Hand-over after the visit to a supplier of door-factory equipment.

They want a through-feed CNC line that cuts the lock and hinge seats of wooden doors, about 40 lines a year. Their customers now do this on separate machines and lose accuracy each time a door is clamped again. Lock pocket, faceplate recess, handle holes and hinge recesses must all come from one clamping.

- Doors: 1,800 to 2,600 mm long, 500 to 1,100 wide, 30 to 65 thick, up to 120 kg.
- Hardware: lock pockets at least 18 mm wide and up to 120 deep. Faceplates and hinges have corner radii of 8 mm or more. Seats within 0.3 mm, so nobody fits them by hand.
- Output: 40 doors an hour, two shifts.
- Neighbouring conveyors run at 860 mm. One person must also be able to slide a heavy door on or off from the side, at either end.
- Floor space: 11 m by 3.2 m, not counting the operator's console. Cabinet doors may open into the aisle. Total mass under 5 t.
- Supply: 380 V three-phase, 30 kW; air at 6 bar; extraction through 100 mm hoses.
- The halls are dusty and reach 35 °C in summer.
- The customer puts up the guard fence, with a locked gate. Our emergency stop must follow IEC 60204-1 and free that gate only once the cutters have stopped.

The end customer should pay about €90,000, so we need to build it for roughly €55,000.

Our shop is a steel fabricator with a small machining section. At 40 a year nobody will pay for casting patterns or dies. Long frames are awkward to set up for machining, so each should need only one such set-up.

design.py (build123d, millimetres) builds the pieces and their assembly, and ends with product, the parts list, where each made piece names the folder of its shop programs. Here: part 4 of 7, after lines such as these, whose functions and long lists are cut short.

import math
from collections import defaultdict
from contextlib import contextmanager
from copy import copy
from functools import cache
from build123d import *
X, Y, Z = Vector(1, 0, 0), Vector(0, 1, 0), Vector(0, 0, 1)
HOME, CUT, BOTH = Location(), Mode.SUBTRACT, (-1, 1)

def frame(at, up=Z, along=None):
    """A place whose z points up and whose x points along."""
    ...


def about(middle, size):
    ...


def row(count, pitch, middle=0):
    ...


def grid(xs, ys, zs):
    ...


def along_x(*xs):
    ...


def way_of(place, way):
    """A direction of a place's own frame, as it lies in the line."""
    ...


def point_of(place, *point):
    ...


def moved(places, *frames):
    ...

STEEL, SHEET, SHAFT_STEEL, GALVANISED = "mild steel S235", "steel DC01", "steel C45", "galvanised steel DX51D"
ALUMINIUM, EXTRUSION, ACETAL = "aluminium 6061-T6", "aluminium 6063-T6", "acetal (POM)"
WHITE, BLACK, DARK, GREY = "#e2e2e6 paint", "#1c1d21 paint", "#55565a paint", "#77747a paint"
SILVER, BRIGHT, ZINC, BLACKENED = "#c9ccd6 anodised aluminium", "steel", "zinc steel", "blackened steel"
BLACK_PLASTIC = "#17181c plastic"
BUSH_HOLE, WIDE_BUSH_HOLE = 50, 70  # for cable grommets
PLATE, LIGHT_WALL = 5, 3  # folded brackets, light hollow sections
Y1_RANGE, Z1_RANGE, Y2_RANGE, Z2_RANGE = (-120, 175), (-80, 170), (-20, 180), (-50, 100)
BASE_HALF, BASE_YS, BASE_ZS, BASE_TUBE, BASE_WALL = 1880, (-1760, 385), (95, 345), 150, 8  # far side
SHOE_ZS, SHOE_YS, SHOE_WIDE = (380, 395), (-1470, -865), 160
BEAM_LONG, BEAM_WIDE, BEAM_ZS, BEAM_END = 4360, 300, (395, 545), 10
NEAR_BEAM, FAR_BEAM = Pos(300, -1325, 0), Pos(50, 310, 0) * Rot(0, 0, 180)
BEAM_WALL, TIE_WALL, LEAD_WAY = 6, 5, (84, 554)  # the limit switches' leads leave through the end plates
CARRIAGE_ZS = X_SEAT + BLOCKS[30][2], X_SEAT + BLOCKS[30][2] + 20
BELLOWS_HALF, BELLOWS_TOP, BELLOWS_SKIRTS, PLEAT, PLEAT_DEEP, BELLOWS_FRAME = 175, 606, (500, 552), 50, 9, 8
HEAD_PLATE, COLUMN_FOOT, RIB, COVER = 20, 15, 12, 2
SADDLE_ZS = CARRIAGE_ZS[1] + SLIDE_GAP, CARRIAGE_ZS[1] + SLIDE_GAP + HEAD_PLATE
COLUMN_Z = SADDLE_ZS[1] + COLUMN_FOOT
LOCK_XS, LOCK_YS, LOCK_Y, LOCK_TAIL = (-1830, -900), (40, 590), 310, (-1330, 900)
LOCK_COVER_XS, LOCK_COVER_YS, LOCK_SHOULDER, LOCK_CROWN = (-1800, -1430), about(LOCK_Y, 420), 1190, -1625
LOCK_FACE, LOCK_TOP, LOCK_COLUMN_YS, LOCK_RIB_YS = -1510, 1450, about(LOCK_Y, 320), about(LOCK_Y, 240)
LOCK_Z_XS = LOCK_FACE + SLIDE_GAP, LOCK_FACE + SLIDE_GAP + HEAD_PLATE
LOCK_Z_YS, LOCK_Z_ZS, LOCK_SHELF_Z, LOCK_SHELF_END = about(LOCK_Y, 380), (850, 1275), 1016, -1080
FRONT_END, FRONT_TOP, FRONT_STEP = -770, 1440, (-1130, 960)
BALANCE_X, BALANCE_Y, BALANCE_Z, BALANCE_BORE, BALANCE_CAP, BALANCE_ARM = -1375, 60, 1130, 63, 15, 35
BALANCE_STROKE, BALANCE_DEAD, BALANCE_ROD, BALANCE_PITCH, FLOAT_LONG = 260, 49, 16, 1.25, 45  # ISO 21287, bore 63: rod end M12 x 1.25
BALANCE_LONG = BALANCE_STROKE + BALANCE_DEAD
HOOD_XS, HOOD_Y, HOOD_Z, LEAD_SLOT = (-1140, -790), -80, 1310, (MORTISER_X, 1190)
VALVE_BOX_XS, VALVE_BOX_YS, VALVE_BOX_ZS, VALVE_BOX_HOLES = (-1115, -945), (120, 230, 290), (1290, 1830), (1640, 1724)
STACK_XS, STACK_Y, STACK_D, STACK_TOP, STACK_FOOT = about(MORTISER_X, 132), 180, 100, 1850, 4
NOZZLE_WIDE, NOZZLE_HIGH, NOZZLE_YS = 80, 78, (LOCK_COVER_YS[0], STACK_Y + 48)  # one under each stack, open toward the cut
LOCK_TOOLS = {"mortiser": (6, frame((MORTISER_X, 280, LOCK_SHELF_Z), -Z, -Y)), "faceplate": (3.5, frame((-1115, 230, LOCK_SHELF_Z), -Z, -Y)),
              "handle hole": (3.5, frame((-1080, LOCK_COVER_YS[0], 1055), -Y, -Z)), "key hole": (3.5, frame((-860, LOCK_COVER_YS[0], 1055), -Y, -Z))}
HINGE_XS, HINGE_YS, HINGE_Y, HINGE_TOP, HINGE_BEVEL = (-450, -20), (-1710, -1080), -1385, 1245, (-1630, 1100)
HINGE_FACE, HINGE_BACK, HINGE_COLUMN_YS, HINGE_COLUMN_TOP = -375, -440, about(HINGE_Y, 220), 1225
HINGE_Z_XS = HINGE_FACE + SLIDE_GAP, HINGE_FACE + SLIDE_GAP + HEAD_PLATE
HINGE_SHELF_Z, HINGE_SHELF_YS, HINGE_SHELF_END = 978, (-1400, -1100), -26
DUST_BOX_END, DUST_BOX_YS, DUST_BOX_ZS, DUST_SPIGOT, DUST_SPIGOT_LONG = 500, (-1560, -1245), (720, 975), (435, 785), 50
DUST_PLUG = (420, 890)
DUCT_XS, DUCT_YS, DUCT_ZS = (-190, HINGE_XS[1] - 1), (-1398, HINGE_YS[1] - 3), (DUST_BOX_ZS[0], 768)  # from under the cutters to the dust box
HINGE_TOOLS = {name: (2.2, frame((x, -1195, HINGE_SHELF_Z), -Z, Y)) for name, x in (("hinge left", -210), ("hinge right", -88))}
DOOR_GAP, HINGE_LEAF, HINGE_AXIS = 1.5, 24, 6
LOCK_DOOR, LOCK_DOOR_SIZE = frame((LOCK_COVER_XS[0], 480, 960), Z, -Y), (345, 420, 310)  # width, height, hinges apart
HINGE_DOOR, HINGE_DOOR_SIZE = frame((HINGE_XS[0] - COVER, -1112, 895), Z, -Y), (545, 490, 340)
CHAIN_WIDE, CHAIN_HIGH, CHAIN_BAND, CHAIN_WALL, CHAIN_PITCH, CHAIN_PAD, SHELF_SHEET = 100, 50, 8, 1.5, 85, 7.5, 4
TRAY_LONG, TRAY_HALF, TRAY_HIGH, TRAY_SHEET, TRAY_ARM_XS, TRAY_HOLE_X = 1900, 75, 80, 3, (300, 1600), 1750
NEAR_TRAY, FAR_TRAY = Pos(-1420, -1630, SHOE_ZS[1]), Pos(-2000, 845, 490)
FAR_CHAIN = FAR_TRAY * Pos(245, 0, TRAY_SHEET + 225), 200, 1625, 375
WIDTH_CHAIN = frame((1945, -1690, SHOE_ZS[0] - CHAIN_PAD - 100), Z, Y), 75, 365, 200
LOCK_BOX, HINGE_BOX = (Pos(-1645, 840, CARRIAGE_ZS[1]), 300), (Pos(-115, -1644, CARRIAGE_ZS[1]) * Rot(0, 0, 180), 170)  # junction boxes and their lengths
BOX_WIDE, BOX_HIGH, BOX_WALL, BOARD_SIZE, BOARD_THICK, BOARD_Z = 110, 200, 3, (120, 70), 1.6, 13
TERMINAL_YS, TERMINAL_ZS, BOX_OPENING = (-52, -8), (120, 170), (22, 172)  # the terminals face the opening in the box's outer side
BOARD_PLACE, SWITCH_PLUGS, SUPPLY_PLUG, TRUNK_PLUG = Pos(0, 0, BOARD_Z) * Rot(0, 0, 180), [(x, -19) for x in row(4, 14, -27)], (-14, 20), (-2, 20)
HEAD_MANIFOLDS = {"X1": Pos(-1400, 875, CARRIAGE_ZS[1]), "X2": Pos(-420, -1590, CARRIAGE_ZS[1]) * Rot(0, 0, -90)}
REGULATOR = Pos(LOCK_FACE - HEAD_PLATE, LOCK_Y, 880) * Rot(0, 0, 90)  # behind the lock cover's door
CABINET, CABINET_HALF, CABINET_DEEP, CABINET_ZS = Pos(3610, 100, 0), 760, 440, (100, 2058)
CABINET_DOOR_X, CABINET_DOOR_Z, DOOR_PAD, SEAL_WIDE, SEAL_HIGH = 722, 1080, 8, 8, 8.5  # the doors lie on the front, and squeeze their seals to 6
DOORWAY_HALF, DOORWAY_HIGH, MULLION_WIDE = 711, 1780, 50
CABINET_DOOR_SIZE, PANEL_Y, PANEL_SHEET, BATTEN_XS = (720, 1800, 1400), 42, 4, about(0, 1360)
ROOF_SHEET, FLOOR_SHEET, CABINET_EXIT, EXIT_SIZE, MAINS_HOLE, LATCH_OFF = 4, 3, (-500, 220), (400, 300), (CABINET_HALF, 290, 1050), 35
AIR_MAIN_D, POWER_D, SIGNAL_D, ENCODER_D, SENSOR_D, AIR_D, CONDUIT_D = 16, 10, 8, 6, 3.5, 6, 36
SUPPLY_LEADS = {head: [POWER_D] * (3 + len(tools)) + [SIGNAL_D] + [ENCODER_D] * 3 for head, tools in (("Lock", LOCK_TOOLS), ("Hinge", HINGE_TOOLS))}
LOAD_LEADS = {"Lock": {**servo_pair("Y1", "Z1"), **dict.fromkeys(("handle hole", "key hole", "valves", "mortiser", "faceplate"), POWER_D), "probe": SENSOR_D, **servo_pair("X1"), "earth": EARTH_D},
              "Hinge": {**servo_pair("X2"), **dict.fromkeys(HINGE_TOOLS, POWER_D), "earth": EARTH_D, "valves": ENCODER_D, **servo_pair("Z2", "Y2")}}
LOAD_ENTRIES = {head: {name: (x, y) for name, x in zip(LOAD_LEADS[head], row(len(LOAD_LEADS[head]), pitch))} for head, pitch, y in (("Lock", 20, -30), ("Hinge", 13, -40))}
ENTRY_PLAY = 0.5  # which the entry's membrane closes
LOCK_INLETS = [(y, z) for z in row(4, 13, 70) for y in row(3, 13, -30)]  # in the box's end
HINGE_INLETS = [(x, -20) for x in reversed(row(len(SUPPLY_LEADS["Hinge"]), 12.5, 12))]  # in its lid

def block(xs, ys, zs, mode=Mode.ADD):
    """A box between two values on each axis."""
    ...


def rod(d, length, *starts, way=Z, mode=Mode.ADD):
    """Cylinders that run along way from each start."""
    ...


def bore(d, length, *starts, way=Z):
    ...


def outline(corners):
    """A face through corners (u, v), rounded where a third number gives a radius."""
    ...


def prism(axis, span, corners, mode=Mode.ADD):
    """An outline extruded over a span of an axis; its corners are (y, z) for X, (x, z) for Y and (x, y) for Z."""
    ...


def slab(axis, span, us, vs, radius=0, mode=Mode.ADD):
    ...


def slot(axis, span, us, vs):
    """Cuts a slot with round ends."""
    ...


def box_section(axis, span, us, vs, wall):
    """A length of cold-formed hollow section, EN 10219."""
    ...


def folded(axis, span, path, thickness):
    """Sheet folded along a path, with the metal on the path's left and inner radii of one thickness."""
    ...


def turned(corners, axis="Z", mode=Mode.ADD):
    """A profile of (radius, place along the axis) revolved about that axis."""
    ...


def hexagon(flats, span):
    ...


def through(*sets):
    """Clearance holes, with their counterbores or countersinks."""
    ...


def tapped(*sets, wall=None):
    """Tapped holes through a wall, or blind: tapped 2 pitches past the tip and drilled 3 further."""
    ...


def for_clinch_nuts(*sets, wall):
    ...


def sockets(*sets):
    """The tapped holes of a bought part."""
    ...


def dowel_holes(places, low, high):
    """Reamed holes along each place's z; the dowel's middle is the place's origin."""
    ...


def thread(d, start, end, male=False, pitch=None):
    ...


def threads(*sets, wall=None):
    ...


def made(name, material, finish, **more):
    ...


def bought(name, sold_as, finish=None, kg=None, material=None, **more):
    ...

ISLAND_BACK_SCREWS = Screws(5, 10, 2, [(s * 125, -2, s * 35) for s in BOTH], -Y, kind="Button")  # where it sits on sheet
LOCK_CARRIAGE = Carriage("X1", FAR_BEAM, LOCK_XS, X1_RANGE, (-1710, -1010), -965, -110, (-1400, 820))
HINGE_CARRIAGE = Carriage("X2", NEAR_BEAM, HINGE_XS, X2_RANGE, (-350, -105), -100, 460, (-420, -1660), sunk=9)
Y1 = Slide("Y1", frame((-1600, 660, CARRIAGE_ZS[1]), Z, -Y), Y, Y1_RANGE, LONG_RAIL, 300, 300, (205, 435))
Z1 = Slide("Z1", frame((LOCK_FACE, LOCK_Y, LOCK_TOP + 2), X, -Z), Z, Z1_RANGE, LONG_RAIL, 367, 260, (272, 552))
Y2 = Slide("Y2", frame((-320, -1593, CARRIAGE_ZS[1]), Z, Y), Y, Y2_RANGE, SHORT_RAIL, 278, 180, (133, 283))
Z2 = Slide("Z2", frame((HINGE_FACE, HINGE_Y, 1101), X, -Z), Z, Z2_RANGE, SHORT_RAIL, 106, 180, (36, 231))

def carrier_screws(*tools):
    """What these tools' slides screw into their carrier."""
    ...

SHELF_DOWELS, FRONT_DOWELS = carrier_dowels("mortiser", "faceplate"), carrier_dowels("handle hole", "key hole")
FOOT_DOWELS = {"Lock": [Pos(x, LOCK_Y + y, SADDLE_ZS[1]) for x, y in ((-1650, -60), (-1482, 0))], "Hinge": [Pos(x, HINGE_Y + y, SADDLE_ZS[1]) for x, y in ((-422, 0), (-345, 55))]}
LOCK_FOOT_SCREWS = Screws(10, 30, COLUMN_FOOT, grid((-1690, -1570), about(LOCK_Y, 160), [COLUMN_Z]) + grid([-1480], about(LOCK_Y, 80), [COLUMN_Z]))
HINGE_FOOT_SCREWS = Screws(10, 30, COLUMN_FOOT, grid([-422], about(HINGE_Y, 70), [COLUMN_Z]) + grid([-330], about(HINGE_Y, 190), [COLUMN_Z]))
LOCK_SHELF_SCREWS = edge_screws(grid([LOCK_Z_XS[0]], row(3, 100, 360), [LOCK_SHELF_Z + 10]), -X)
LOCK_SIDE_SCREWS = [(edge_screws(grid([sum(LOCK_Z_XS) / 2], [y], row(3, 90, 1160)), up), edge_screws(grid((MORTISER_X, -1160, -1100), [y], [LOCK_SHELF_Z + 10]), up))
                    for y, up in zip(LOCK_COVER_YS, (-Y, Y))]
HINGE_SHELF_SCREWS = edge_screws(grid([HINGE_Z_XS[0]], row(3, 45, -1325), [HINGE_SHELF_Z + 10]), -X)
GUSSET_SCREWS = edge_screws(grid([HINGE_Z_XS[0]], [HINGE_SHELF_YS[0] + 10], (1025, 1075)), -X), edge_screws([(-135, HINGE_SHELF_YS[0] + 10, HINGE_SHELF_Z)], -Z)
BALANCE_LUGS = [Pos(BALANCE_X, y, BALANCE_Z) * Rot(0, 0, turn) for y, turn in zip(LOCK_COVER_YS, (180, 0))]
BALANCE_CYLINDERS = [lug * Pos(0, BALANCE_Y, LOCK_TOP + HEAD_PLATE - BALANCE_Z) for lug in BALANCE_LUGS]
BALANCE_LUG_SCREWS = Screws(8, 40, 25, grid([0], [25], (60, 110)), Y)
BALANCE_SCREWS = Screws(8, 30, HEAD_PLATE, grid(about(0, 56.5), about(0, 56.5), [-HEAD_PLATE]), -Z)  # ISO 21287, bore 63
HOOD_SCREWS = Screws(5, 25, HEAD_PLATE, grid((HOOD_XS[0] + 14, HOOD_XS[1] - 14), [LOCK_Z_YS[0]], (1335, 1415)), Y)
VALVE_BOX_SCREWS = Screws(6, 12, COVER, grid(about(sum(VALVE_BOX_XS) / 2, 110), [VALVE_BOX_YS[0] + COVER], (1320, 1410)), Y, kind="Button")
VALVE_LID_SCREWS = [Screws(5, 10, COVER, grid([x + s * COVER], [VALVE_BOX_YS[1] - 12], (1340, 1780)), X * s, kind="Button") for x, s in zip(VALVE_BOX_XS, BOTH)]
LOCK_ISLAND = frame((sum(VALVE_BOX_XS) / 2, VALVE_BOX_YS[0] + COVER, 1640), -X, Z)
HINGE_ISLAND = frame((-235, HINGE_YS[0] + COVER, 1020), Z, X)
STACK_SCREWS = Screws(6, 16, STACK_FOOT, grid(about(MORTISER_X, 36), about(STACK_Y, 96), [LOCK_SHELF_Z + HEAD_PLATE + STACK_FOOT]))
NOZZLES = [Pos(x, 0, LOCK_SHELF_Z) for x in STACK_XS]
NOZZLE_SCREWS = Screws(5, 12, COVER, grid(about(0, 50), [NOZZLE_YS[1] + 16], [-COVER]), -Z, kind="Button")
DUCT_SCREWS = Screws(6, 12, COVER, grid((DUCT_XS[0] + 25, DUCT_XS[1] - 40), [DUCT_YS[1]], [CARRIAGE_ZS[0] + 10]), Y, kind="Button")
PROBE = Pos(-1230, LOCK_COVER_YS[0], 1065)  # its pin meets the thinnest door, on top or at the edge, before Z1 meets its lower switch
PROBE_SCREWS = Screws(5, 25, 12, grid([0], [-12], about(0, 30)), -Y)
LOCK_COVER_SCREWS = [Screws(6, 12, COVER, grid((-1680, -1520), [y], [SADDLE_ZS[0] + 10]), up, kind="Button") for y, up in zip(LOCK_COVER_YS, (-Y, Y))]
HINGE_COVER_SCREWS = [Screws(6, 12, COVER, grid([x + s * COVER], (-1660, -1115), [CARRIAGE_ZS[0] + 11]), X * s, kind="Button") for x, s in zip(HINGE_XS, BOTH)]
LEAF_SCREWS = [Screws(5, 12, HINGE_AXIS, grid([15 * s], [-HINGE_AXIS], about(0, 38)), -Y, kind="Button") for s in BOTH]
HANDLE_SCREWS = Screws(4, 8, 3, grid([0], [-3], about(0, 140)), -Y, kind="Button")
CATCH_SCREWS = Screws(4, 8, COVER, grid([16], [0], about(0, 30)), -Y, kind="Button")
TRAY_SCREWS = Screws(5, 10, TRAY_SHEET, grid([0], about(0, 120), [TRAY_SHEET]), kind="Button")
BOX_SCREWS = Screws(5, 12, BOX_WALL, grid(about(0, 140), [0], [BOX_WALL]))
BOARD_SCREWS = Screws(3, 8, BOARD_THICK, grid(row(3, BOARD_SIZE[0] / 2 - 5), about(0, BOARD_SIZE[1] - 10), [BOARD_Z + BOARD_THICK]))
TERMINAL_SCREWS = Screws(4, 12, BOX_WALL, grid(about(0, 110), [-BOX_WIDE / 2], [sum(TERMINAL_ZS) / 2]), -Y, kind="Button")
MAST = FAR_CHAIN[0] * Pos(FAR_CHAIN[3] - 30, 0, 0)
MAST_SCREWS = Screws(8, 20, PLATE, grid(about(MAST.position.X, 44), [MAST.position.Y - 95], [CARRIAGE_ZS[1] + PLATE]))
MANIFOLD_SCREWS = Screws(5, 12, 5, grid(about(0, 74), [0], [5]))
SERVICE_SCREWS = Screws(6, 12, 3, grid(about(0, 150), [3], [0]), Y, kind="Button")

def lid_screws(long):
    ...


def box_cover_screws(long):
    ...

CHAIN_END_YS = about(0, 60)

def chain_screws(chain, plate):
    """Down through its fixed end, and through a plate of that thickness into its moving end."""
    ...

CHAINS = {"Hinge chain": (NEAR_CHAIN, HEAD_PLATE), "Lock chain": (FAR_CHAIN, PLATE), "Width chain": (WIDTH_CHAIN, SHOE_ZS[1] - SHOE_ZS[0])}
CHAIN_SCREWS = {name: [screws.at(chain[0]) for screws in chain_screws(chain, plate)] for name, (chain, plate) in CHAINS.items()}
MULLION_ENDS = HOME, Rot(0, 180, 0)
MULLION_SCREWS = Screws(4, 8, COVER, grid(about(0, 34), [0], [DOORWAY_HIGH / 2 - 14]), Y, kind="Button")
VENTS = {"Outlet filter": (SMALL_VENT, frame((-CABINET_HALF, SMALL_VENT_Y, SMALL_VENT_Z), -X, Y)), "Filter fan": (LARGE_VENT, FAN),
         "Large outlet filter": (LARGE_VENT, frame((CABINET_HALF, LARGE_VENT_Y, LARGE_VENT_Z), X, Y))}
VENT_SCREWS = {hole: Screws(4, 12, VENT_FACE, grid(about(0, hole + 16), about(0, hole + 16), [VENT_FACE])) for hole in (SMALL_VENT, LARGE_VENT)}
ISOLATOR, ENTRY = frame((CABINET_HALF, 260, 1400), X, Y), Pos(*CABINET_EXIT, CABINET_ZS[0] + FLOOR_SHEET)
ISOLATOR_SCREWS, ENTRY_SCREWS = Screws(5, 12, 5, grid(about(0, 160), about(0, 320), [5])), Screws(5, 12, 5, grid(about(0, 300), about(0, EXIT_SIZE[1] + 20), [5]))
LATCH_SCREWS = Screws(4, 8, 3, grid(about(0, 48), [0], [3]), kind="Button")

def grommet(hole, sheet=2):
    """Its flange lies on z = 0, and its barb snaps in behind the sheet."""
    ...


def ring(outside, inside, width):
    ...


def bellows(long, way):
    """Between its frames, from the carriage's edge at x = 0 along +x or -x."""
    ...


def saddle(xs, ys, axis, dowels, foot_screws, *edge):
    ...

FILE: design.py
@made("Lock saddle", STEEL, BLACKENED)
def make_lock_saddle():
    return saddle((-1790, -1410), (LOCK_COVER_YS[0] + COVER, LOCK_COVER_YS[1] - COVER), Y1, FOOT_DOWELS["Lock"], LOCK_FOOT_SCREWS, *LOCK_COVER_SCREWS)


def column_foot(xs, ys, dowels, screws):
    with BuildPart() as part:
        slab("Z", (SADDLE_ZS[1], COLUMN_Z), xs, ys, 8)
        dowel_holes(dowels, 0, COLUMN_FOOT)
        through(screws)
    return part.part


def column_face(face, ys, top, axis, *screws):
    with BuildPart() as part:
        block((face - HEAD_PLATE, face), ys, (COLUMN_Z, top))
        dowel_holes(axis.dowels, -HEAD_PLATE, 0)
        tapped(*axis.base_screws, *screws, wall=HEAD_PLATE)
    return part.part


@made("Lock column foot", STEEL, WHITE)
def make_lock_column_foot():
    return column_foot((-1780, -1455), about(LOCK_Y, 350), FOOT_DOWELS["Lock"], LOCK_FOOT_SCREWS)


@made("Lock column face", STEEL, WHITE)
def make_lock_column_face():
    return column_face(LOCK_FACE, LOCK_COLUMN_YS, LOCK_TOP, Z1, SERVICE_SCREWS.at(REGULATOR))


@made("Lock column rib", STEEL, WHITE)
def make_lock_column_rib():
    back = LOCK_FACE - HEAD_PLATE
    with BuildPart() as part:
        prism("Y", about(0, RIB), [(-1760, COLUMN_Z), (back, COLUMN_Z), (back, LOCK_TOP), (-1600, LOCK_TOP), (-1760, 1000)])
        bore(90, RIB, (LOCK_INLET[0], -RIB / 2, LOCK_INLET[2]), way=Y)
    return part.part


@made("Lock column top", STEEL, WHITE)
def make_lock_column_top():
    edge, ear = LOCK_COVER_XS[1], BALANCE_X + 50
    half = [(LOCK_CROWN, -210, 5), (-1530, -210, 20), (edge + 5, -318, 10), (ear, -318, 10), (ear, -222, 5), (edge, -222, 8), (edge, -70, 5), (LOCK_FACE - HEAD_PLATE - 6, -70, 3)]
    with BuildPart() as part:
        prism("Z", (LOCK_TOP, LOCK_TOP + HEAD_PLATE), [(x, LOCK_Y + y, r) for x, y, r in half] + [(x, LOCK_Y - y, r) for x, y, r in reversed(half)])
        bore(30, HEAD_PLATE, *(spot.position for spot in BALANCE_CYLINDERS), way=-Z)
        bore(40, HEAD_PLATE, (-1585, LOCK_Y, LOCK_TOP))  # the servo's leads
        through(BALANCE_SCREWS.at(*BALANCE_CYLINDERS))
    return part.part


@made("Lock Z plate", ALUMINIUM, "black anodised aluminium")
def make_lock_z_plate():
    with BuildPart() as part:
        block(LOCK_Z_XS, LOCK_Z_YS, LOCK_Z_ZS)
        through(*Z1.plate_screws, LOCK_SHELF_SCREWS)
        tapped(*(upright for upright, _ in LOCK_SIDE_SCREWS))
    return part.part


@made("Lock shelf", ALUMINIUM, "black anodised aluminium")
def make_lock_shelf():
    with BuildPart() as part:
        block((LOCK_Z_XS[1], LOCK_SHELF_END), LOCK_Z_YS, (LOCK_SHELF_Z, LOCK_SHELF_Z + HEAD_PLATE))
        for x in STACK_XS:  # dust goes up beside the mortiser's rail
            slab("Z", (LOCK_SHELF_Z, LOCK_SHELF_Z + HEAD_PLATE), about(x, NOZZLE_WIDE - 2 * COVER), about(STACK_Y, STACK_D - 2 * COVER), 10, CUT)
        dowel_holes(SHELF_DOWELS, -HEAD_PLATE, 0)
        tapped(*carrier_screws("mortiser", "faceplate"), STACK_SCREWS, NOZZLE_SCREWS.at(*NOZZLES), wall=HEAD_PLATE)
        tapped(LOCK_SHELF_SCREWS, *(lying for _, lying in LOCK_SIDE_SCREWS))
    return part.part


@made("Lock front plate", ALUMINIUM, WHITE)
def make_lock_front_plate():
    (step_x, low), left = FRONT_STEP, LOCK_Z_XS[0]
    with BuildPart() as part:
        prism("Y", (LOCK_COVER_YS[0], LOCK_Z_YS[0]), [(left, LOCK_SHELF_Z), (step_x, LOCK_SHELF_Z, 10), (step_x, low), (FRONT_END, low), (FRONT_END, FRONT_TOP), (left, FRONT_TOP)])
        slot("Y", (LOCK_COVER_YS[0], LOCK_Z_YS[0]), about(LEAD_SLOT[0], 32), about(LEAD_SLOT[1], 90))
        through(*LOCK_SIDE_SCREWS[0], HOOD_SCREWS)
        dowel_holes(FRONT_DOWELS, -HEAD_PLATE, 0)
        tapped(*carrier_screws("handle hole", "key hole"), BALANCE_LUG_SCREWS.at(BALANCE_LUGS[0]), VALVE_BOX_SCREWS, PROBE_SCREWS.at(PROBE), wall=HEAD_PLATE)
    return part.part


@made("Lock back plate", ALUMINIUM, WHITE)
def make_lock_back_plate():
    left, top = LOCK_Z_XS[0], LOCK_Z_ZS[1]
    with BuildPart() as part:
        prism("Y", (LOCK_Z_YS[1], LOCK_COVER_YS[1]), [(left, LOCK_SHELF_Z), (LOCK_SHELF_END, LOCK_SHELF_Z), (LOCK_SHELF_END, LOCK_SHELF_Z + 50), (left + 100, top), (left, top)])
        through(*LOCK_SIDE_SCREWS[1])
        tapped(BALANCE_LUG_SCREWS.at(BALANCE_LUGS[1]), wall=HEAD_PLATE)
    return part.part


@made("Balance lug", ALUMINIUM, "black anodised aluminium")
def make_balance_lug():
    with BuildPart() as part:
        prism("X", about(0, 50), [(0, 0), (BALANCE_Y + 25, 0), (BALANCE_Y + 25, BALANCE_ARM), (25, BALANCE_ARM), (25, 130), (0, 130)])
        through(BALANCE_LUG_SCREWS)
        bore(12, BALANCE_ARM, (0, BALANCE_Y, 0))
    return part.part


BALANCE_NAME = "air cylinder ISO 21287 63 x 260, rod end M12 x 1.25, upper port with a silencer"
BALANCE_ROD_END, BALANCE_THREAD = BALANCE_Z + BALANCE_ARM + FLOAT_LONG - LOCK_TOP - HEAD_PLATE, 22


@bought("Floating joint", "self-aligning rod coupler M12 x 1.25", ZINC, 0.22, STEEL,
        threads=[thread(12, (0, 0, 0), (0, 0, -24), True, BALANCE_PITCH), thread(12, (0, 0, FLOAT_LONG), (0, 0, FLOAT_LONG - BALANCE_THREAD - 2), pitch=BALANCE_PITCH)])
def make_floating_joint():  # its ball is not drawn
    with BuildPart() as part:
        turned([(0, -24), (6, -24), (6, 0), (16, 0), (16, 24), (0, 24)])
        hexagon(19, (24, FLOAT_LONG))
        bore(12, BALANCE_THREAD + 2, (0, 0, FLOAT_LONG), way=-Z)
    return part.part


@bought("Balance cylinder caps", BALANCE_NAME, BLACK, 1.0, threads=threads(BALANCE_SCREWS))
def make_balance_cylinder_caps():
    with BuildPart() as part:
        for z in (0, BALANCE_LONG - 2 * BALANCE_CAP):
            slab("Z", (z, z + 2 * BALANCE_CAP), about(0, 80), about(0, 80), 8)
        bore(BALANCE_BORE + 7, BALANCE_LONG - 2 * BALANCE_CAP, (0, 0, BALANCE_CAP))
        rod(5, BALANCE_LONG - 4 * BALANCE_CAP, *grid(about(0, 56.5), about(0, 56.5), [2 * BALANCE_CAP]))
        bore(BALANCE_ROD + 0.1, BALANCE_CAP)
        sockets(BALANCE_SCREWS)
    return part.part


@bought("Balance cylinder barrel", BALANCE_NAME, SILVER, 0.55)
def make_balance_cylinder_barrel():
    return ring(BALANCE_BORE + 7, BALANCE_BORE, BALANCE_LONG - 2 * BALANCE_CAP)


@bought("Balance piston", BALANCE_NAME, "chrome", 0.8, threads=[thread(12, (0, 0, BALANCE_ROD_END), (0, 0, BALANCE_ROD_END - BALANCE_THREAD), True, BALANCE_PITCH)])
def make_balance_piston():
    low, rim, end = BALANCE_CAP + 5 - Z1_RANGE[0], BALANCE_BORE / 2 - 0.05, BALANCE_ROD_END - BALANCE_THREAD
    top = low + BALANCE_DEAD - 2 * BALANCE_CAP
    with BuildPart() as part:
        turned([(0, end), (6, end), (6, BALANCE_ROD_END), (BALANCE_ROD / 2, BALANCE_ROD_END), (BALANCE_ROD / 2, low), (rim, low), (rim, top), (0, top)])
    return part.part


@bought("Balance regulator", "relieving precision air regulator G1/4, with gauge, set to 2 bar", BLACK, 0.4)
def make_balance_regulator():  # 2 bar under both pistons carry 1.17 kN of the slide's 1.25
    with BuildPart() as part:
        slab("Y", (0, 3), about(0, 170), about(0, 40), 4)
        slab("X", about(0, 50), (3, 53), about(0, 50), 6)
        rod(34, 65, (0, 28, 0))  # knob
        rod(42, 20, (0, 53, 0), way=Y)  # gauge
        through(SERVICE_SCREWS)
    return part.part


@made("Spindle hood", SHEET, BLACK)
def make_spindle_hood():
    (left, right), back = HOOD_XS, LOCK_COVER_YS[0]
    with BuildPart() as part:
        folded("Z", (HOOD_Z, FRONT_TOP - COVER), [(left + 26, back), (left, back), (left, HOOD_Y), (right, HOOD_Y), (right, back), (right - 26, back)], COVER)
        for_clinch_nuts(HOOD_SCREWS, wall=COVER)
    return part.part


HOOD_HOLES = [(LOCK_TOOLS[tool][1].position.X + 20, 20, FRONT_TOP) for tool in ("handle hole", "key hole")]
VALVE_HOLES = grid(VALVE_BOX_XS[1:], [165], VALVE_BOX_HOLES)


@made("Spindle hood top", SHEET, "#c9c9cc paint")
def make_spindle_hood_top():
    with BuildPart() as part:
        slab("Z", (FRONT_TOP - COVER, FRONT_TOP), HOOD_XS, (HOOD_Y, LOCK_COVER_YS[0]), 2 * COVER)
        bore(BUSH_HOLE, COVER, *HOOD_HOLES, way=-Z)  # air tubes and switch leads
    return part.part


@made("Valve box", SHEET, WHITE)
def make_valve_box():
    (left, right), (front, seam, _) = VALVE_BOX_XS, VALVE_BOX_YS
    with BuildPart() as part:
        folded("Z", VALVE_BOX_ZS, [(left, seam), (left, front), (right, front), (right, seam)], COVER)
        bore(BUSH_HOLE, COVER, *VALVE_HOLES, way=-X)  # leads and tubes
        through(VALVE_BOX_SCREWS, ISLAND_BACK_SCREWS.at(LOCK_ISLAND))
        for_clinch_nuts(*VALVE_LID_SCREWS, wall=COVER)
    return part.part


@made("Valve box top", SHEET, WHITE)
def make_valve_box_top():
    with BuildPart() as part:
        slab("Z", (VALVE_BOX_ZS[1], VALVE_BOX_ZS[1] + COVER), (VALVE_BOX_XS[0] - COVER, VALVE_BOX_XS[1] + COVER), VALVE_BOX_YS[::2], 2 * COVER)
    return part.part


@made("Valve box lid", SHEET, WHITE)
def make_valve_box_lid():
    (left, right), (_, seam, back) = VALVE_BOX_XS, VALVE_BOX_YS
    with BuildPart() as part:
        folded("Z", (VALVE_BOX_ZS[0], VALVE_BOX_ZS[1] - 1), [(right + COVER, seam - 24), (right + COVER, back), (left - COVER, back), (left - COVER, seam - 24)], COVER)
        through(*VALVE_LID_SCREWS)
    return part.part


STACK_Z = LOCK_SHELF_Z + HEAD_PLATE + STACK_FOOT


@made("Dust stack", STEEL, WHITE)
def make_dust_stack():  # takes a 100 extraction hose
    return ring(STACK_D, STACK_D - 2 * COVER, STACK_TOP - STACK_Z)


@made("Stack foot", STEEL, WHITE)
def make_stack_foot():
    with BuildPart() as part:
        slab("Z", (STACK_Z - STACK_FOOT, STACK_Z), (STACK_XS[0] - 54, STACK_XS[1] + 54), about(STACK_Y, 116), 8)
        bore(STACK_D - 3 * COVER, STACK_FOOT, *grid(STACK_XS, [STACK_Y], [STACK_Z]), way=-Z)
        through(STACK_SCREWS)
    return part.part


@made("Chip nozzle", SHEET, BLACK)
def make_chip_nozzle():
    """Under the shelf, about the middle of its stack; its mouth faces the door's edge."""
    left, right = about(0, NOZZLE_WIDE)
    with BuildPart() as part:
        folded("Y", NOZZLE_YS, [(left, 0), (left, -NOZZLE_HIGH), (right, -NOZZLE_HIGH), (right, 0)], COVER)
    return part.part


@made("Chip nozzle back", SHEET, BLACK)
def make_chip_nozzle_back():
    with BuildPart() as part:
        folded("X", about(0, NOZZLE_WIDE), [(NOZZLE_YS[1] + 28, 0), (NOZZLE_YS[1], 0), (NOZZLE_YS[1], -NOZZLE_HIGH)], COVER)
        through(NOZZLE_SCREWS)
    return part.part


@bought("Thickness probe", "touch probe 24 V that trips in every direction, with a sprung finger and a pin at its end, on its bracket", BLACK, 0.6)
def make_thickness_probe():
    with BuildPart() as part:
        slab("Y", (-12, 0), about(0, 40), (-90, 30), 4)
        slab("Z", (-115, -60), about(0, 90), (-75, -4), 8)
        rod(16, 150, (0, -60, -105), way=-Y)
        rod(8, 26, (0, -202, -105), way=-Z)  # Z1 sets its tip down on the door, and Y1 brings its side to the door's edge
        through(PROBE_SCREWS)
    return part.part


# ---------------------------------------------------------------- Covers and doors

def hinge_places(size):
    return [Pos(0, 0, z) for z in about(0, size[2])]


def door_shape(size, grow, bevel):
    right, top = size[0] + grow, size[1] / 2 + grow
    return [(DOOR_GAP - grow, -top, 3), (right, -top, 3), *([(right, top - bevel, 20), (right - bevel * 0.55, top, 20)] if bevel else [(right, top, 3)]), (DOOR_GAP - grow, top, 3)]


def handle_place(size):
    return Pos(size[0] - 85, 0, -size[1] / 20)


def catch_place(size):
    return Pos(size[0], 0, 0)


def door(size, bevel=0):
    with BuildPart() as part:
        prism("Y", (0, COVER), door_shape(size, 0, bevel))
        for_clinch_nuts(LEAF_SCREWS[1].at(*hinge_places(size)), HANDLE_SCREWS.at(handle_place(size)), wall=COVER)
    return part.part


def doorway(at, size, bevel=0):
    """The opening for a door, with the holes for its hinges and its catch."""
    extrude(at * (Plane.XZ * outline(door_shape(size, 2.5, bevel))), amount=COVER, dir=way_of(at, Y), mode=CUT)
    for_clinch_nuts(LEAF_SCREWS[0].at(*moved(hinge_places(size), at)), wall=COVER)
    through(CATCH_SCREWS.at(at * catch_place(size)))


DOOR_HINGE = "surface hinge 48 x 64 with a stop at 90 degrees"


@bought("Hinge frame leaf", DOOR_HINGE, BLACK_PLASTIC, 0.04, "zinc")
def make_hinge_frame_leaf():
    with BuildPart() as part:
        slab("Y", (-HINGE_AXIS, 0), (-HINGE_LEAF, 0), about(0, 64), 3)
        rod(10, 64, (0, -HINGE_AXIS, -32))
        block((-5.3, 5), (-12, 0), about(0, 20.2), CUT)
        rod(4, 60, (0, -HINGE_AXIS, -30))
        prism("Z", (26, 32), [(-10, 0), (-10, -20), (HINGE_AXIS, -20), (HINGE_AXIS, -13), (0, -HINGE_AXIS), (0, 0)])  # stop
        through(LEAF_SCREWS[0])
    return part.part


@bought("Hinge door leaf", DOOR_HINGE, BLACK_PLASTIC, 0.03, "zinc")
def make_hinge_door_leaf():
    with BuildPart() as part:
        slab("Y", (-HINGE_AXIS, 0), (5.3, HINGE_LEAF), about(0, 50), 3)
        block((0, 6), (-HINGE_AXIS, -1), about(0, 20))
        rod(10, 20, (0, -HINGE_AXIS, -10))
        bore(4.1, 20, (0, -HINGE_AXIS, -10))
        through(LEAF_SCREWS[1])
    return part.part


@bought("Door handle", "ledge pull 26 x 160", "#b9bac0 plastic", material="ABS")
def make_door_handle():
    with BuildPart() as part:
        slab("Y", (-3, 0), about(0, 26), about(0, 160), 6)
        slab("Y", (-14, 0), (-10, -4), about(0, 116), 3)
        through(HANDLE_SCREWS)
    return part.part


@bought("Door catch", "magnetic door catch 40 x 46, 50 N", "#b9bac0 plastic", 0.03, threads=threads(CATCH_SCREWS))
def make_door_catch():
    with BuildPart() as part:
        slab("Y", (COVER, COVER + 12), (-16, 24), about(0, 46), 3)
        sockets(CATCH_SCREWS)
    return part.part


LOCK_COVER_PATH = [(LOCK_CROWN, LOCK_TOP - 2), (LOCK_COVER_XS[0], LOCK_SHOULDER), (LOCK_COVER_XS[0], CARRIAGE_ZS[1] + 5)]
LOCK_CONDUIT, LOCK_INLET = (-1590, LOCK_COVER_YS[0], 1226), (-1630, LOCK_COVER_YS[1], 1000)


@made("Lock cover wrap", SHEET, WHITE)
def make_lock_cover_wrap():
    with BuildPart() as part:
        folded("Y", (LOCK_COVER_YS[0] + COVER, LOCK_COVER_YS[1] - COVER), LOCK_COVER_PATH, COVER)
        doorway(LOCK_DOOR, LOCK_DOOR_SIZE)
    return part.part


def lock_cover_side(ys, screws, hole):
    (left, right), low = LOCK_COVER_XS, SADDLE_ZS[0] + 2
    with BuildPart() as part:
        prism("Y", ys, [LOCK_COVER_PATH[0], (left, LOCK_SHOULDER, 2 * COVER), LOCK_COVER_PATH[2], (left + 18, LOCK_COVER_PATH[2][1]), (left + 18, low - 6), (left + 24, low), (right, low), (right, LOCK_TOP - 2)])
        bore(hole[2], COVER, (hole[0], ys[0], hole[1]), way=Y)
        through(screws)
    return part.part


@made("Lock cover front", SHEET, WHITE)
def make_lock_cover_front():
    return lock_cover_side((LOCK_COVER_YS[0], LOCK_COVER_YS[0] + COVER), LOCK_COVER_SCREWS[0], (*LOCK_CONDUIT[::2], BUSH_HOLE))


@made("Lock cover back", SHEET, WHITE)
def make_lock_cover_back():
    return lock_cover_side((LOCK_COVER_YS[1] - COVER, LOCK_COVER_YS[1]), LOCK_COVER_SCREWS[1], (*LOCK_INLET[::2], WIDE_BUSH_HOLE))


@made("Lock cover door", SHEET, WHITE)
def make_lock_cover_door():
    return door(LOCK_DOOR_SIZE)


HINGE_COVER_PATH = [(HINGE_YS[1], HINGE_TOP - 60), (HINGE_YS[1], HINGE_TOP), (HINGE_BEVEL[0], HINGE_TOP), (HINGE_YS[0], HINGE_BEVEL[1]), (HINGE_YS[0], CARRIAGE_ZS[0] + 2)]
HINGE_CONDUIT, HINGE_DOOR_BEVEL = (HINGE_XS[1], -1645, 930), 70


@made("Hinge cover wrap", SHEET, WHITE)
def make_hinge_cover_wrap():
    with BuildPart() as part:
        folded("X", HINGE_XS, HINGE_COVER_PATH, COVER)
        through(ISLAND_BACK_SCREWS.at(HINGE_ISLAND))
    return part.part


def hinge_cover_side(xs, screws):
    low, over = HINGE_COVER_PATH[-1][1], about(NEAR_BEAM.position.Y, 2 * BELLOWS_HALF + 6)
    prism("X", xs, [(HINGE_YS[1], low), *((*corner, 2 * COVER) for corner in HINGE_COVER_PATH[1:4]), HINGE_COVER_PATH[-1]])
    block(xs, over, (low, CARRIAGE_ZS[1] + 1), CUT)  # clears the bellows' frame
    through(screws)


@made("Hinge cover door side", SHEET, WHITE)
def make_hinge_cover_door_side():
    with BuildPart() as part:
        hinge_cover_side((HINGE_XS[0] - COVER, HINGE_XS[0]), HINGE_COVER_SCREWS[0])
        doorway(HINGE_DOOR, HINGE_DOOR_SIZE, HINGE_DOOR_BEVEL)
    return part.part


@made("Hinge cover blind side", SHEET, WHITE)
def make_hinge_cover_blind_side():
    with BuildPart() as part:
        hinge_cover_side((HINGE_XS[1], HINGE_XS[1] + COVER), HINGE_COVER_SCREWS[1])
        bore(WIDE_BUSH_HOLE, COVER, HINGE_CONDUIT, way=X)
        slab("X", (HINGE_XS[1], HINGE_XS[1] + COVER), (DUCT_YS[0] + COVER, DUST_BOX_YS[1] - 5), (DUCT_ZS[0] + COVER, DUCT_ZS[1] - COVER), 3, CUT)  # the chip duct's port
    return part.part


@made("Dust box", SHEET, WHITE)
def make_dust_box():
    start, (front, back) = HINGE_XS[1] + COVER, DUST_BOX_YS
    with BuildPart() as part:
        folded("Z", DUST_BOX_ZS, [(start, front), (DUST_BOX_END, front), (DUST_BOX_END, back)], COVER)
        bore(STACK_D - 2 * COVER, COVER, (DUST_SPIGOT[0], front, DUST_SPIGOT[1]), way=Y)
        bore(BUSH_HOLE, COVER, (DUST_PLUG[0], front, DUST_PLUG[1]), way=Y)  # to rod a blockage out
    return part.part


@bought("Blanking plug", "snap-in blanking plug for a hole of 50", BLACK_PLASTIC, material="PA6")
def make_blanking_plug():
    with BuildPart() as part:
        add(grommet(BUSH_HOLE))
        rod(BUSH_HOLE + 2, 3)
    return part.part

@made("Chip duct", SHEET, BLACK)
def make_chip_duct():
    """It stands on the carriage, with its mouth under the hinge cutters, and opens into the dust box."""
    (left, right), (back, front), low = DUCT_XS, DUCT_YS, CARRIAGE_ZS[0] + 2
    with BuildPart() as part:
        folded("Z", (low, DUCT_ZS[1]), [(right, front), (left, front), (left, back), (right, back)], COVER)
        block(DUCT_XS, (back, front - COVER), (low, CARRIAGE_ZS[1]), CUT)
        block((left, left + 4 * COVER), DUCT_YS, (low, CARRIAGE_ZS[1]), CUT)
        slab("Y", (front - COVER, front), (left + 10, right - 8), (DUCT_ZS[0] + COVER, DUCT_ZS[1] - 3 * COVER), 3, CUT)
        through(DUCT_SCREWS)
    return part.part


@made("Chip duct plate", SHEET, BLACK)
def make_chip_duct_plate():
    (left, right), (back, front) = DUCT_XS, DUCT_YS
    with BuildPart() as part:
        prism("Z", about(0, COVER), [(left + COVER, back + COVER, 2 * COVER), (right, back + COVER), (right, front - COVER), (left + COVER, front - COVER, 2 * COVER)])
    return part.part


@made("Dust box back", SHEET, WHITE)
def make_dust_box_back():
    with BuildPart() as part:
        block((HINGE_XS[1] + COVER, DUST_BOX_END - COVER), (DUST_BOX_YS[1] - COVER, DUST_BOX_YS[1]), DUST_BOX_ZS)
    return part.part


@made("Dust box plate", SHEET, WHITE)
def make_dust_box_plate():
    start, (front, back) = HINGE_XS[1] + COVER, DUST_BOX_YS
    with BuildPart() as part:
        prism("Z", about(0, COVER), [(start, front), (DUST_BOX_END, front, 2 * COVER), (DUST_BOX_END, back), (start, back)])
    return part.part


@made("Dust spigot", STEEL, WHITE)
def make_dust_spigot():  # takes a 100 extraction hose
    return ring(STACK_D, STACK_D - 2 * COVER, DUST_SPIGOT_LONG)


@made("Hinge cover door", SHEET, WHITE)
def make_hinge_cover_door():
    return door(HINGE_DOOR_SIZE, HINGE_DOOR_BEVEL)


def bellows_entry(carriage, end):
    long, _ = carriage.bellows[end]
    shut, drawn_out = sorted(round(long + limit * (1 - 2 * end)) for limit in carriage.limits)
    return dict(sold_as=f"way bellows 350 wide, {shut} shut, {drawn_out} open, coated fabric", finish="#101116 fabric", kg=0.2 + drawn_out / 1500, material="fabric")


@bought("Lock infeed bellows", **bellows_entry(LOCK_CARRIAGE, 0))
def make_lock_infeed_bellows():
    return bellows(*LOCK_CARRIAGE.bellows[0])


@bought("Lock outfeed bellows", **bellows_entry(LOCK_CARRIAGE, 1))
def make_lock_outfeed_bellows():
    return bellows(*LOCK_CARRIAGE.bellows[1])


@bought("Hinge infeed bellows", **bellows_entry(HINGE_CARRIAGE, 0))
def make_hinge_infeed_bellows():
    return bellows(*HINGE_CARRIAGE.bellows[0])


@bought("Hinge outfeed bellows", **bellows_entry(HINGE_CARRIAGE, 1))
def make_hinge_outfeed_bellows():
    return bellows(*HINGE_CARRIAGE.bellows[1])


# ---------------------------------------------------------------- Hinge head

@made("Hinge carriage", STEEL, WHITE)
def make_hinge_carriage():
    with BuildPart() as part:
        slab("Z", CARRIAGE_ZS, HINGE_XS, (HINGE_YS[0] + COVER + 1, HINGE_YS[1] - 5), 5)
        HINGE_CARRIAGE.drill()
        dowel_holes(Y2.dowels, -HEAD_PLATE, 0)
        through(CHAIN_SCREWS["Hinge chain"][1])
        tapped(*Y2.base_screws, BOX_SCREWS.at(HINGE_BOX[0]), MANIFOLD_SCREWS.at(HEAD_MANIFOLDS["X2"]), wall=HEAD_PLATE)
        tapped(*HINGE_COVER_SCREWS, DUCT_SCREWS)
    return part.part


@made("Hinge saddle", STEEL, BLACKENED)
def make_hinge_saddle():
    return saddle((HINGE_BACK, -200), about(HINGE_Y, 240), Y2, FOOT_DOWELS["Hinge"], HINGE_FOOT_SCREWS)


@made("Hinge column foot", STEEL, WHITE)
def make_hinge_column_foot():
    return column_foot((HINGE_BACK, -305), about(HINGE_Y, 236), FOOT_DOWELS["Hinge"], HINGE_FOOT_SCREWS)


@made("Hinge column face", STEEL, WHITE)
def make_hinge_column_face():
    return column_face(HINGE_FACE, HINGE_COLUMN_YS, HINGE_COLUMN_TOP, Z2)


@made("Hinge column rib", STEEL, WHITE)
def make_hinge_column_rib():
    back = HINGE_FACE - HEAD_PLATE
    with BuildPart() as part:
        prism("Y", about(0, RIB), [(HINGE_BACK + 3, COLUMN_Z), (back, COLUMN_Z), (back, 1200), (back - 15, 1200), (HINGE_BACK + 3, 1000)])
    return part.part


@made("Hinge Z plate", ALUMINIUM, "black anodised aluminium")
def make_hinge_z_plate():
    with BuildPart() as part:
        block(HINGE_Z_XS, about(HINGE_Y, 240), (820, 1110))
        through(*Z2.plate_screws, HINGE_SHELF_SCREWS, GUSSET_SCREWS[0])
    return part.part


@made("Hinge shelf", ALUMINIUM, "black anodised aluminium")
def make_hinge_shelf():
    with BuildPart() as part:
        block((HINGE_Z_XS[1], HINGE_SHELF_END), HINGE_SHELF_YS, (HINGE_SHELF_Z, HINGE_SHELF_Z + HEAD_PLATE))
        through(GUSSET_SCREWS[1])
        tapped(*carrier_screws(*HINGE_TOOLS), wall=HEAD_PLATE)
        tapped(HINGE_SHELF_SCREWS)
    return part.part


@made("Hinge gusset", ALUMINIUM, "black anodised aluminium")
def make_hinge_gusset():
    back, low = HINGE_Z_XS[1], HINGE_SHELF_Z + HEAD_PLATE
    with BuildPart() as part:
        prism("Y", (HINGE_SHELF_YS[0], HINGE_SHELF_YS[0] + HEAD_PLATE), [(back, low), (back + 155, low), (back + 155, low + 35), (back + 35, low + 100), (back, low + 100)])
        tapped(*GUSSET_SCREWS)
    return part.part


# ---------------------------------------------------------------- Cable chains, trays and junction boxes

def cable_chain(name):
    """Two bands of links round a loop about the origin, with its runs toward +x."""
    chain, plate = CHAINS[name]
    _, radius, lower, upper = chain
    rim, inside = radius + CHAIN_HIGH / 2, CHAIN_WIDE - 2 * CHAIN_WALL
    bent = round(math.pi * radius / CHAIN_PITCH)
    joints = [Rot(0, -180 * k / bent, 0) * Pos(0, 0, radius) for k in range(bent + 1)]
    joints += [Pos(x, 0, s * radius) * Rot(0, 90 - 90 * s, 0) for s, run in zip(BOTH, (lower, upper)) for x in range(CHAIN_PITCH, run - 70, CHAIN_PITCH)]

    def band(high):
        rim, hub = radius + high / 2, radius - high / 2
        return [(lower, -rim), (lower, -hub), (-hub, -hub, hub), (-hub, hub, hub), (upper, hub), (upper, rim), (-rim, rim, rim), (-rim, -rim, rim)]

    with BuildPart() as link:
        for s in BOTH:
            with Locations(frame((0, s * CHAIN_WIDE / 2, 0), Y * s)):
                add(ring(30, 27, 2))  # the pivot's rim
            block(about(0, 24), about(0, inside), about(s * 19, CHAIN_WALL))  # cross bars
    with BuildPart() as part:
        for s in BOTH:
            prism("Y", (s * (CHAIN_WIDE / 2 - CHAIN_BAND), s * CHAIN_WIDE / 2), band(CHAIN_HIGH))
        prism("Y", about(0, inside), band(CHAIN_HIGH - 2 * CHAIN_WALL), CUT)  # the links are cored
        block((lower - 55, lower), about(0, inside), (-rim, 2 - rim))
        through(chain_screws(chain, plate)[0])
        with Locations(*joints):
            add(link.part)
    return part.part


def chain_entry(name):
    _, radius, lower, upper = CHAINS[name][0]
    long = lower + upper + math.pi * radius
    return dict(sold_as=f"cable drag chain 35 x 84, R{radius}, {round(long, -1):.0f} long", finish="#26272c plastic", kg=round(long * 0.0012, 1), material="PA6-GF30")


@bought("Chain end bracket", "clip-on end bracket for drag chain 35 x 84, with threaded bushes", "#26272c plastic", material="PA6-GF30", threads=[thread(6, (0, y, CHAIN_PAD), (0, y, -3)) for y in CHAIN_END_YS])
def make_chain_end_bracket():
    with BuildPart() as part:
        slab("Z", (-6, CHAIN_PAD), about(0, 50), about(0, CHAIN_WIDE + 8), 3)
        block(about(0, 50), about(0, CHAIN_WIDE), (-6, 0), CUT)
        rod(14, 3, *grid([0], CHAIN_END_YS, [-3]))
        bore(6, CHAIN_PAD + 3, *grid([0], CHAIN_END_YS, [-3]))
    return part.part


@bought("Hinge chain", **chain_entry("Hinge chain"))
def make_hinge_chain():
    return cable_chain("Hinge chain")


@bought("Lock chain", **chain_entry("Lock chain"))
def make_lock_chain():
    return cable_chain("Lock chain")


@bought("Width chain", **chain_entry("Width chain"))
def make_width_chain():
    return cable_chain("Width chain")


def tray():
    folded("X", (0, TRAY_LONG), [(-TRAY_HALF, TRAY_HIGH), (-TRAY_HALF, 0), (TRAY_HALF, 0), (TRAY_HALF, TRAY_HIGH)], TRAY_SHEET)
    through(TRAY_SCREWS.at(*along_x(*TRAY_ARM_XS)))


@made("Chain tray", STEEL, WHITE)
def make_chain_tray():
    with BuildPart() as part:
        tray()
        bore(48, 2 * TRAY_HALF, *grid(row(20, CHAIN_PITCH, 1000), [-TRAY_HALF], [43]), way=Y)  # chips fall out
        for_clinch_nuts(CHAIN_SCREWS["Hinge chain"][0].at(NEAR_TRAY.inverse()), wall=TRAY_SHEET)
    return part.part


@made("Cable tray", STEEL, WHITE)
def make_cable_tray():
    with BuildPart() as part:
        tray()
        bore(WIDE_BUSH_HOLE, TRAY_SHEET, (TRAY_HOLE_X, 0, 0))  # cables come up here
    return part.part


@made("Near tray arm", STEEL, WHITE)
def make_near_tray_arm():
    with BuildPart() as part:
        block(about(0, 50), (NEAR_TRAY.position.Y - TRAY_HALF, -1380), SHOE_ZS)
        tapped(TRAY_SCREWS.at(Pos(0, *tuple(NEAR_TRAY.position)[1:])), wall=SHOE_ZS[1] - SHOE_ZS[0])
    return part.part


@made("Far tray arm", STEEL, WHITE)
def make_far_tray_arm():
    _, y, z = FAR_TRAY.position
    with BuildPart() as part:
        box_section("Y", (FAR_BEAM.position.Y + BEAM_WIDE / 2, y + TRAY_HALF), about(0, 50), (z - 50, z), TIE_WALL)
        tapped(TRAY_SCREWS.at(Pos(0, y, z)), wall=TIE_WALL)
    return part.part


@made("Width chain shelf", STEEL, WHITE)
def make_width_chain_shelf():
    floor = WIDTH_CHAIN[0].position.Z - WIDTH_CHAIN[1] - CHAIN_HIGH / 2 - SHELF_SHEET
    with BuildPart() as part:
        folded("Y", (-1750, -1200), [(BASE_HALF, floor + 60), (BASE_HALF, floor), (BASE_HALF + 130, floor), (BASE_HALF + 130, floor + 30)], SHELF_SHEET)
        for_clinch_nuts(CHAIN_SCREWS["Width chain"][0], wall=SHELF_SHEET)
    return part.part


@made("Width chain tab", STEEL, WHITE)
def make_width_chain_tab():
    with BuildPart() as part:
        slab("Z", SHOE_ZS, about(WIDTH_CHAIN[0].position.X, 100), (-1545, -1400), 5)
        through(CHAIN_SCREWS["Width chain"][1])
    return part.part


@made("Chain mast", STEEL, BLACK)
def make_chain_mast():
    x, y, z = MAST.position
    top = z + FAR_CHAIN[1] + CHAIN_HIGH / 2 + CHAIN_PAD
    with BuildPart() as part:
        folded("X", about(x, 80), [(y - 115, CARRIAGE_ZS[1]), (y - 62, CARRIAGE_ZS[1]), (y - 62, top), (y + 50, top)], PLATE)
        through(MAST_SCREWS, CHAIN_SCREWS["Lock chain"][1])
    return part.part


def junction_box(long, inlets=()):
    """inlets: the sealed entries in its end, each a place and a lead's diameter."""
    side, cover = BOX_WIDE / 2, box_cover_screws(long)
    with BuildPart() as part:
        slab("Z", (0, BOX_HIGH), about(0, long), about(0, BOX_WIDE), 6)
        slab("Z", (BOX_WALL, BOX_HIGH), about(0, long - 2 * BOX_WALL), about(0, BOX_WIDE - 2 * BOX_WALL), 3, CUT)
        slab("Y", (side - BOX_WALL, side), about(0, long - 44), BOX_OPENING, 6, CUT)
        rod(12, 25, *((*tuple(seat.position)[:2], BOX_HIGH - 25) for seat in lid_screws(long).seats))
        rod(10, 11, *(point_of(seat, 0, 0, -BOX_WALL) for seat in cover.seats), way=-Y)
        rod(8, BOARD_Z, *((*tuple(seat.position)[:2], 0) for seat in BOARD_SCREWS.seats))
        for spot, d in inlets:
            bore(d + ENTRY_PLAY, BOX_WALL, (long / 2, *spot), way=-X)
        through(BOX_SCREWS, TERMINAL_SCREWS)
        sockets(lid_screws(long), cover, BOARD_SCREWS)
    return part.part


def junction_lid(head, long, inlets=()):
    entries = [(LOAD_ENTRIES[head][name], d) for name, d in LOAD_LEADS[head].items()] + [((-x, -y), SENSOR_D) for x, y in SWITCH_PLUGS]
    with BuildPart() as part:
        slab("Z", (BOX_HIGH, BOX_HIGH + BOX_WALL), about(0, long), about(0, BOX_WIDE), 6)
        for spot, d in (*entries, *inlets):
            bore(d + ENTRY_PLAY, BOX_WALL, (*spot, BOX_HIGH))
        through(lid_screws(long))
    return part.part


def junction_cover(long):
    with BuildPart() as part:
        slab("Y", (BOX_WIDE / 2, BOX_WIDE / 2 + BOX_WALL), about(0, long - 12), (BOX_OPENING[0] - 12, BOX_OPENING[1] + 12), 4)
        through(box_cover_screws(long))
    return part.part


def box_entry(long, kg):
    return dict(sold_as=f"enclosure {long} x 110 x 200, IP65, with a side opening", finish=BLACK_PLASTIC, kg=kg, material="PC", threads=threads(lid_screws(long), box_cover_screws(long), BOARD_SCREWS))


@bought("Lock junction box", **box_entry(LOCK_BOX[1], 0.7))
def make_lock_junction_box():
    return junction_box(LOCK_BOX[1], zip(LOCK_INLETS, SUPPLY_LEADS["Lock"]))


@bought("Lock junction lid", "cable entry lid 300 x 110, IP65, with a sealing membrane for each lead", BLACK_PLASTIC, 0.13, "PC")
def make_lock_junction_lid():
    return junction_lid("Lock", LOCK_BOX[1])


@bought("Lock junction cover", "enclosure side cover 288 x 174, with gasket", BLACK_PLASTIC, 0.18, "PC")
def make_lock_junction_cover():
    return junction_cover(LOCK_BOX[1])


@bought("Hinge junction box", **box_entry(HINGE_BOX[1], 0.45))
def make_hinge_junction_box():
    return junction_box(HINGE_BOX[1])


@bought("Hinge junction lid", "cable entry lid 170 x 110, IP65, with a sealing membrane for each lead", BLACK_PLASTIC, 0.07, "PC")
def make_hinge_junction_lid():
    return junction_lid("Hinge", HINGE_BOX[1], zip(HINGE_INLETS, SUPPLY_LEADS["Hinge"]))


@bought("Hinge junction cover", "enclosure side cover 158 x 174, with gasket", BLACK_PLASTIC, 0.1, "PC")
def make_hinge_junction_cover():
    return junction_cover(HINGE_BOX[1])


def terminals(long):
    """Along the box's side wall, over the board."""
    with BuildPart() as part:
        slab("X", about(0, long - 32), TERMINAL_YS, TERMINAL_ZS, 2)
        for x in row(long // 20 - 2, 20):
            block(about(x, 1), (TERMINAL_YS[1] - 3, TERMINAL_YS[1]), TERMINAL_ZS, CUT)
        sockets(TERMINAL_SCREWS)
    return part.part


@bought("Lock terminals", "terminal blocks on a rail, with screen clamps and a partition for the encoders, 268 long", "#9a9c98 plastic", 0.6, threads=threads(TERMINAL_SCREWS))
def make_lock_terminals():
    return terminals(LOCK_BOX[1])


@bought("Hinge terminals", "terminal blocks on a rail, with screen clamps and a partition for the encoders, 138 long", "#9a9c98 plastic", 0.3, threads=threads(TERMINAL_SCREWS))
def make_hinge_terminals():
    return terminals(HINGE_BOX[1])


@made("Distribution board", "FR4", "green")
def make_distribution_board():
    with BuildPart() as part:
        block(about(0, BOARD_SIZE[0]), about(0, BOARD_SIZE[1]), (0, BOARD_THICK))
        bore(3.2, BOARD_THICK, *((*tuple(seat.position)[:2], 0) for seat in BOARD_SCREWS.seats))
    return part.part


@bought("Air service unit", "air filter, regulator and lubricator G1/2, with lockable dump valve, gauge and pressure switch", BLACK, 1.3)
def make_air_service_unit():
    with BuildPart() as part:
        slab("Y", (0, 3), about(0, 170), about(0, 40), 4)
        slab("X", about(0, 126), (3, 63), about(0, 44), 6)
        rod(52, 130, *grid((-32, 32), [33], [0]), way=-Z)  # bowls
        rod(36, 60, (-32, 33, 0))  # knob
        rod(44, 25, (-32, 60, 0), way=Y)  # gauge
        through(SERVICE_SCREWS)
    return part.part


@bought("Air manifold", "air manifold G1/2 with four push-in outlets", SILVER, 0.3, ALUMINIUM)
def make_air_manifold():
    with BuildPart() as part:
        slab("Y", (0, 3), about(0, 170), about(0, 40), 4)
        slab("X", about(0, 126), (3, 63), about(0, 40), 4)
        through(SERVICE_SCREWS)
    return part.part


@bought("Head manifold", "distributor block with push-in air ports and oil metering valves", SILVER, 0.15, ALUMINIUM)
def make_head_manifold():
    with BuildPart() as part:
        slab("Z", (0, 5), about(0, 88), about(0, 32), 4)
        slab("Z", (0, 30), about(0, 58), about(0, 32), 3)
        through(MANIFOLD_SCREWS)
    return part.part


@bought("Oil pump", "central lubrication pump 24 V 20 W, 2 l, with level switch", "#d8d2b8 plastic", 2.6)
def make_oil_pump():
    with BuildPart() as part:
        slab("Y", (0, 3), about(0, 170), about(0, 40), 4)
        slab("Z", (-130, 40), about(0, 126), (3, 113), 12)
        rod(30, 15, (30, 85, 40))  # filler
        through(SERVICE_SCREWS)
    return part.part


# ---------------------------------------------------------------- Cabinet

@made("Cabinet shell", SHEET, WHITE)
def make_cabinet_shell():
    half, front = CABINET_HALF, CABINET_DEEP - COVER
    with BuildPart() as part:
        folded("Z", (CABINET_ZS[0] + FLOOR_SHEET, CABINET_ZS[1]), [(-half, front), (-half, 0), (half, 0), (half, front)], COVER)
        for hole, spot in VENTS.values():
            with Locations(spot):
                Box(hole, hole, 4 * COVER, mode=CUT)
            for_clinch_nuts(VENT_SCREWS[hole].at(spot), wall=COVER)
        bore(BUSH_HOLE, COVER, MAINS_HOLE, way=-X)
        for_clinch_nuts(ISOLATOR_SCREWS.at(ISOLATOR), wall=COVER)
    return part.part


@made("Cabinet front", SHEET, WHITE)
def make_cabinet_front():
    with BuildPart() as part:
        block(about(0, 2 * CABINET_HALF), (CABINET_DEEP - COVER, CABINET_DEEP), (CABINET_ZS[0] + FLOOR_SHEET, CABINET_ZS[1]))
        slab("Y", (CABINET_DEEP - COVER, CABINET_DEEP), about(0, 2 * DOORWAY_HALF), about(CABINET_DOOR_Z, DOORWAY_HIGH), 3, CUT)
    return part.part


@made("Hinge pad", STEEL, WHITE)
def make_hinge_pad():
    with BuildPart() as part:
        slab("Y", (0, DOOR_PAD), (-HINGE_LEAF - 2, 0), about(0, 64), 3)
        tapped(LEAF_SCREWS[0], wall=DOOR_PAD)
    return part.part


@made("Latch pad", STEEL, WHITE)
def make_latch_pad():
    with BuildPart() as part:
        slab("Z", (-DOOR_PAD, 0), about(0, 64), about(0, 30), 4)
        tapped(LATCH_SCREWS, wall=DOOR_PAD)
    return part.part


@made("Mullion", SHEET, WHITE)
def make_mullion():  # the doors' seals lie on it where they meet; it comes out for the panel
    with BuildPart() as part:
        block(about(0, MULLION_WIDE), (-COVER, 0), about(0, DOORWAY_HIGH - 2))
        through(MULLION_SCREWS.at(*MULLION_ENDS))
    return part.part


@made("Mullion tube", STEEL, WHITE)
def make_mullion_tube():
    with BuildPart() as part:
        box_section("Z", about(0, DOORWAY_HIGH - 70), about(0, 40), (-COVER - 40, -COVER), LIGHT_WALL)
    return part.part


@made("Mullion lug", STEEL, WHITE)
def make_mullion_lug():
    with BuildPart() as part:
        slab("Y", (-COVER - DOOR_PAD, -COVER), about(0, MULLION_WIDE), (DOORWAY_HIGH / 2 - 28, DOORWAY_HIGH / 2 + 20), 3)
        tapped(MULLION_SCREWS, wall=DOOR_PAD)
    return part.part


@bought("Door seal", "closed-cell foam door seal, 8 wide, 5 m", "#1b1c20 foam", material="foam")
def make_door_seal():
    span, (wide, high) = (COVER, COVER + SEAL_HIGH), CABINET_DOOR_SIZE[:2]
    with BuildPart() as part:
        for inset, radius, mode in ((1, 6, Mode.ADD), (1 + SEAL_WIDE, 1, CUT)):
            slab("Y", span, (DOOR_GAP + inset, wide - inset), about(0, high - 2 * inset), radius, mode)
    return part.part
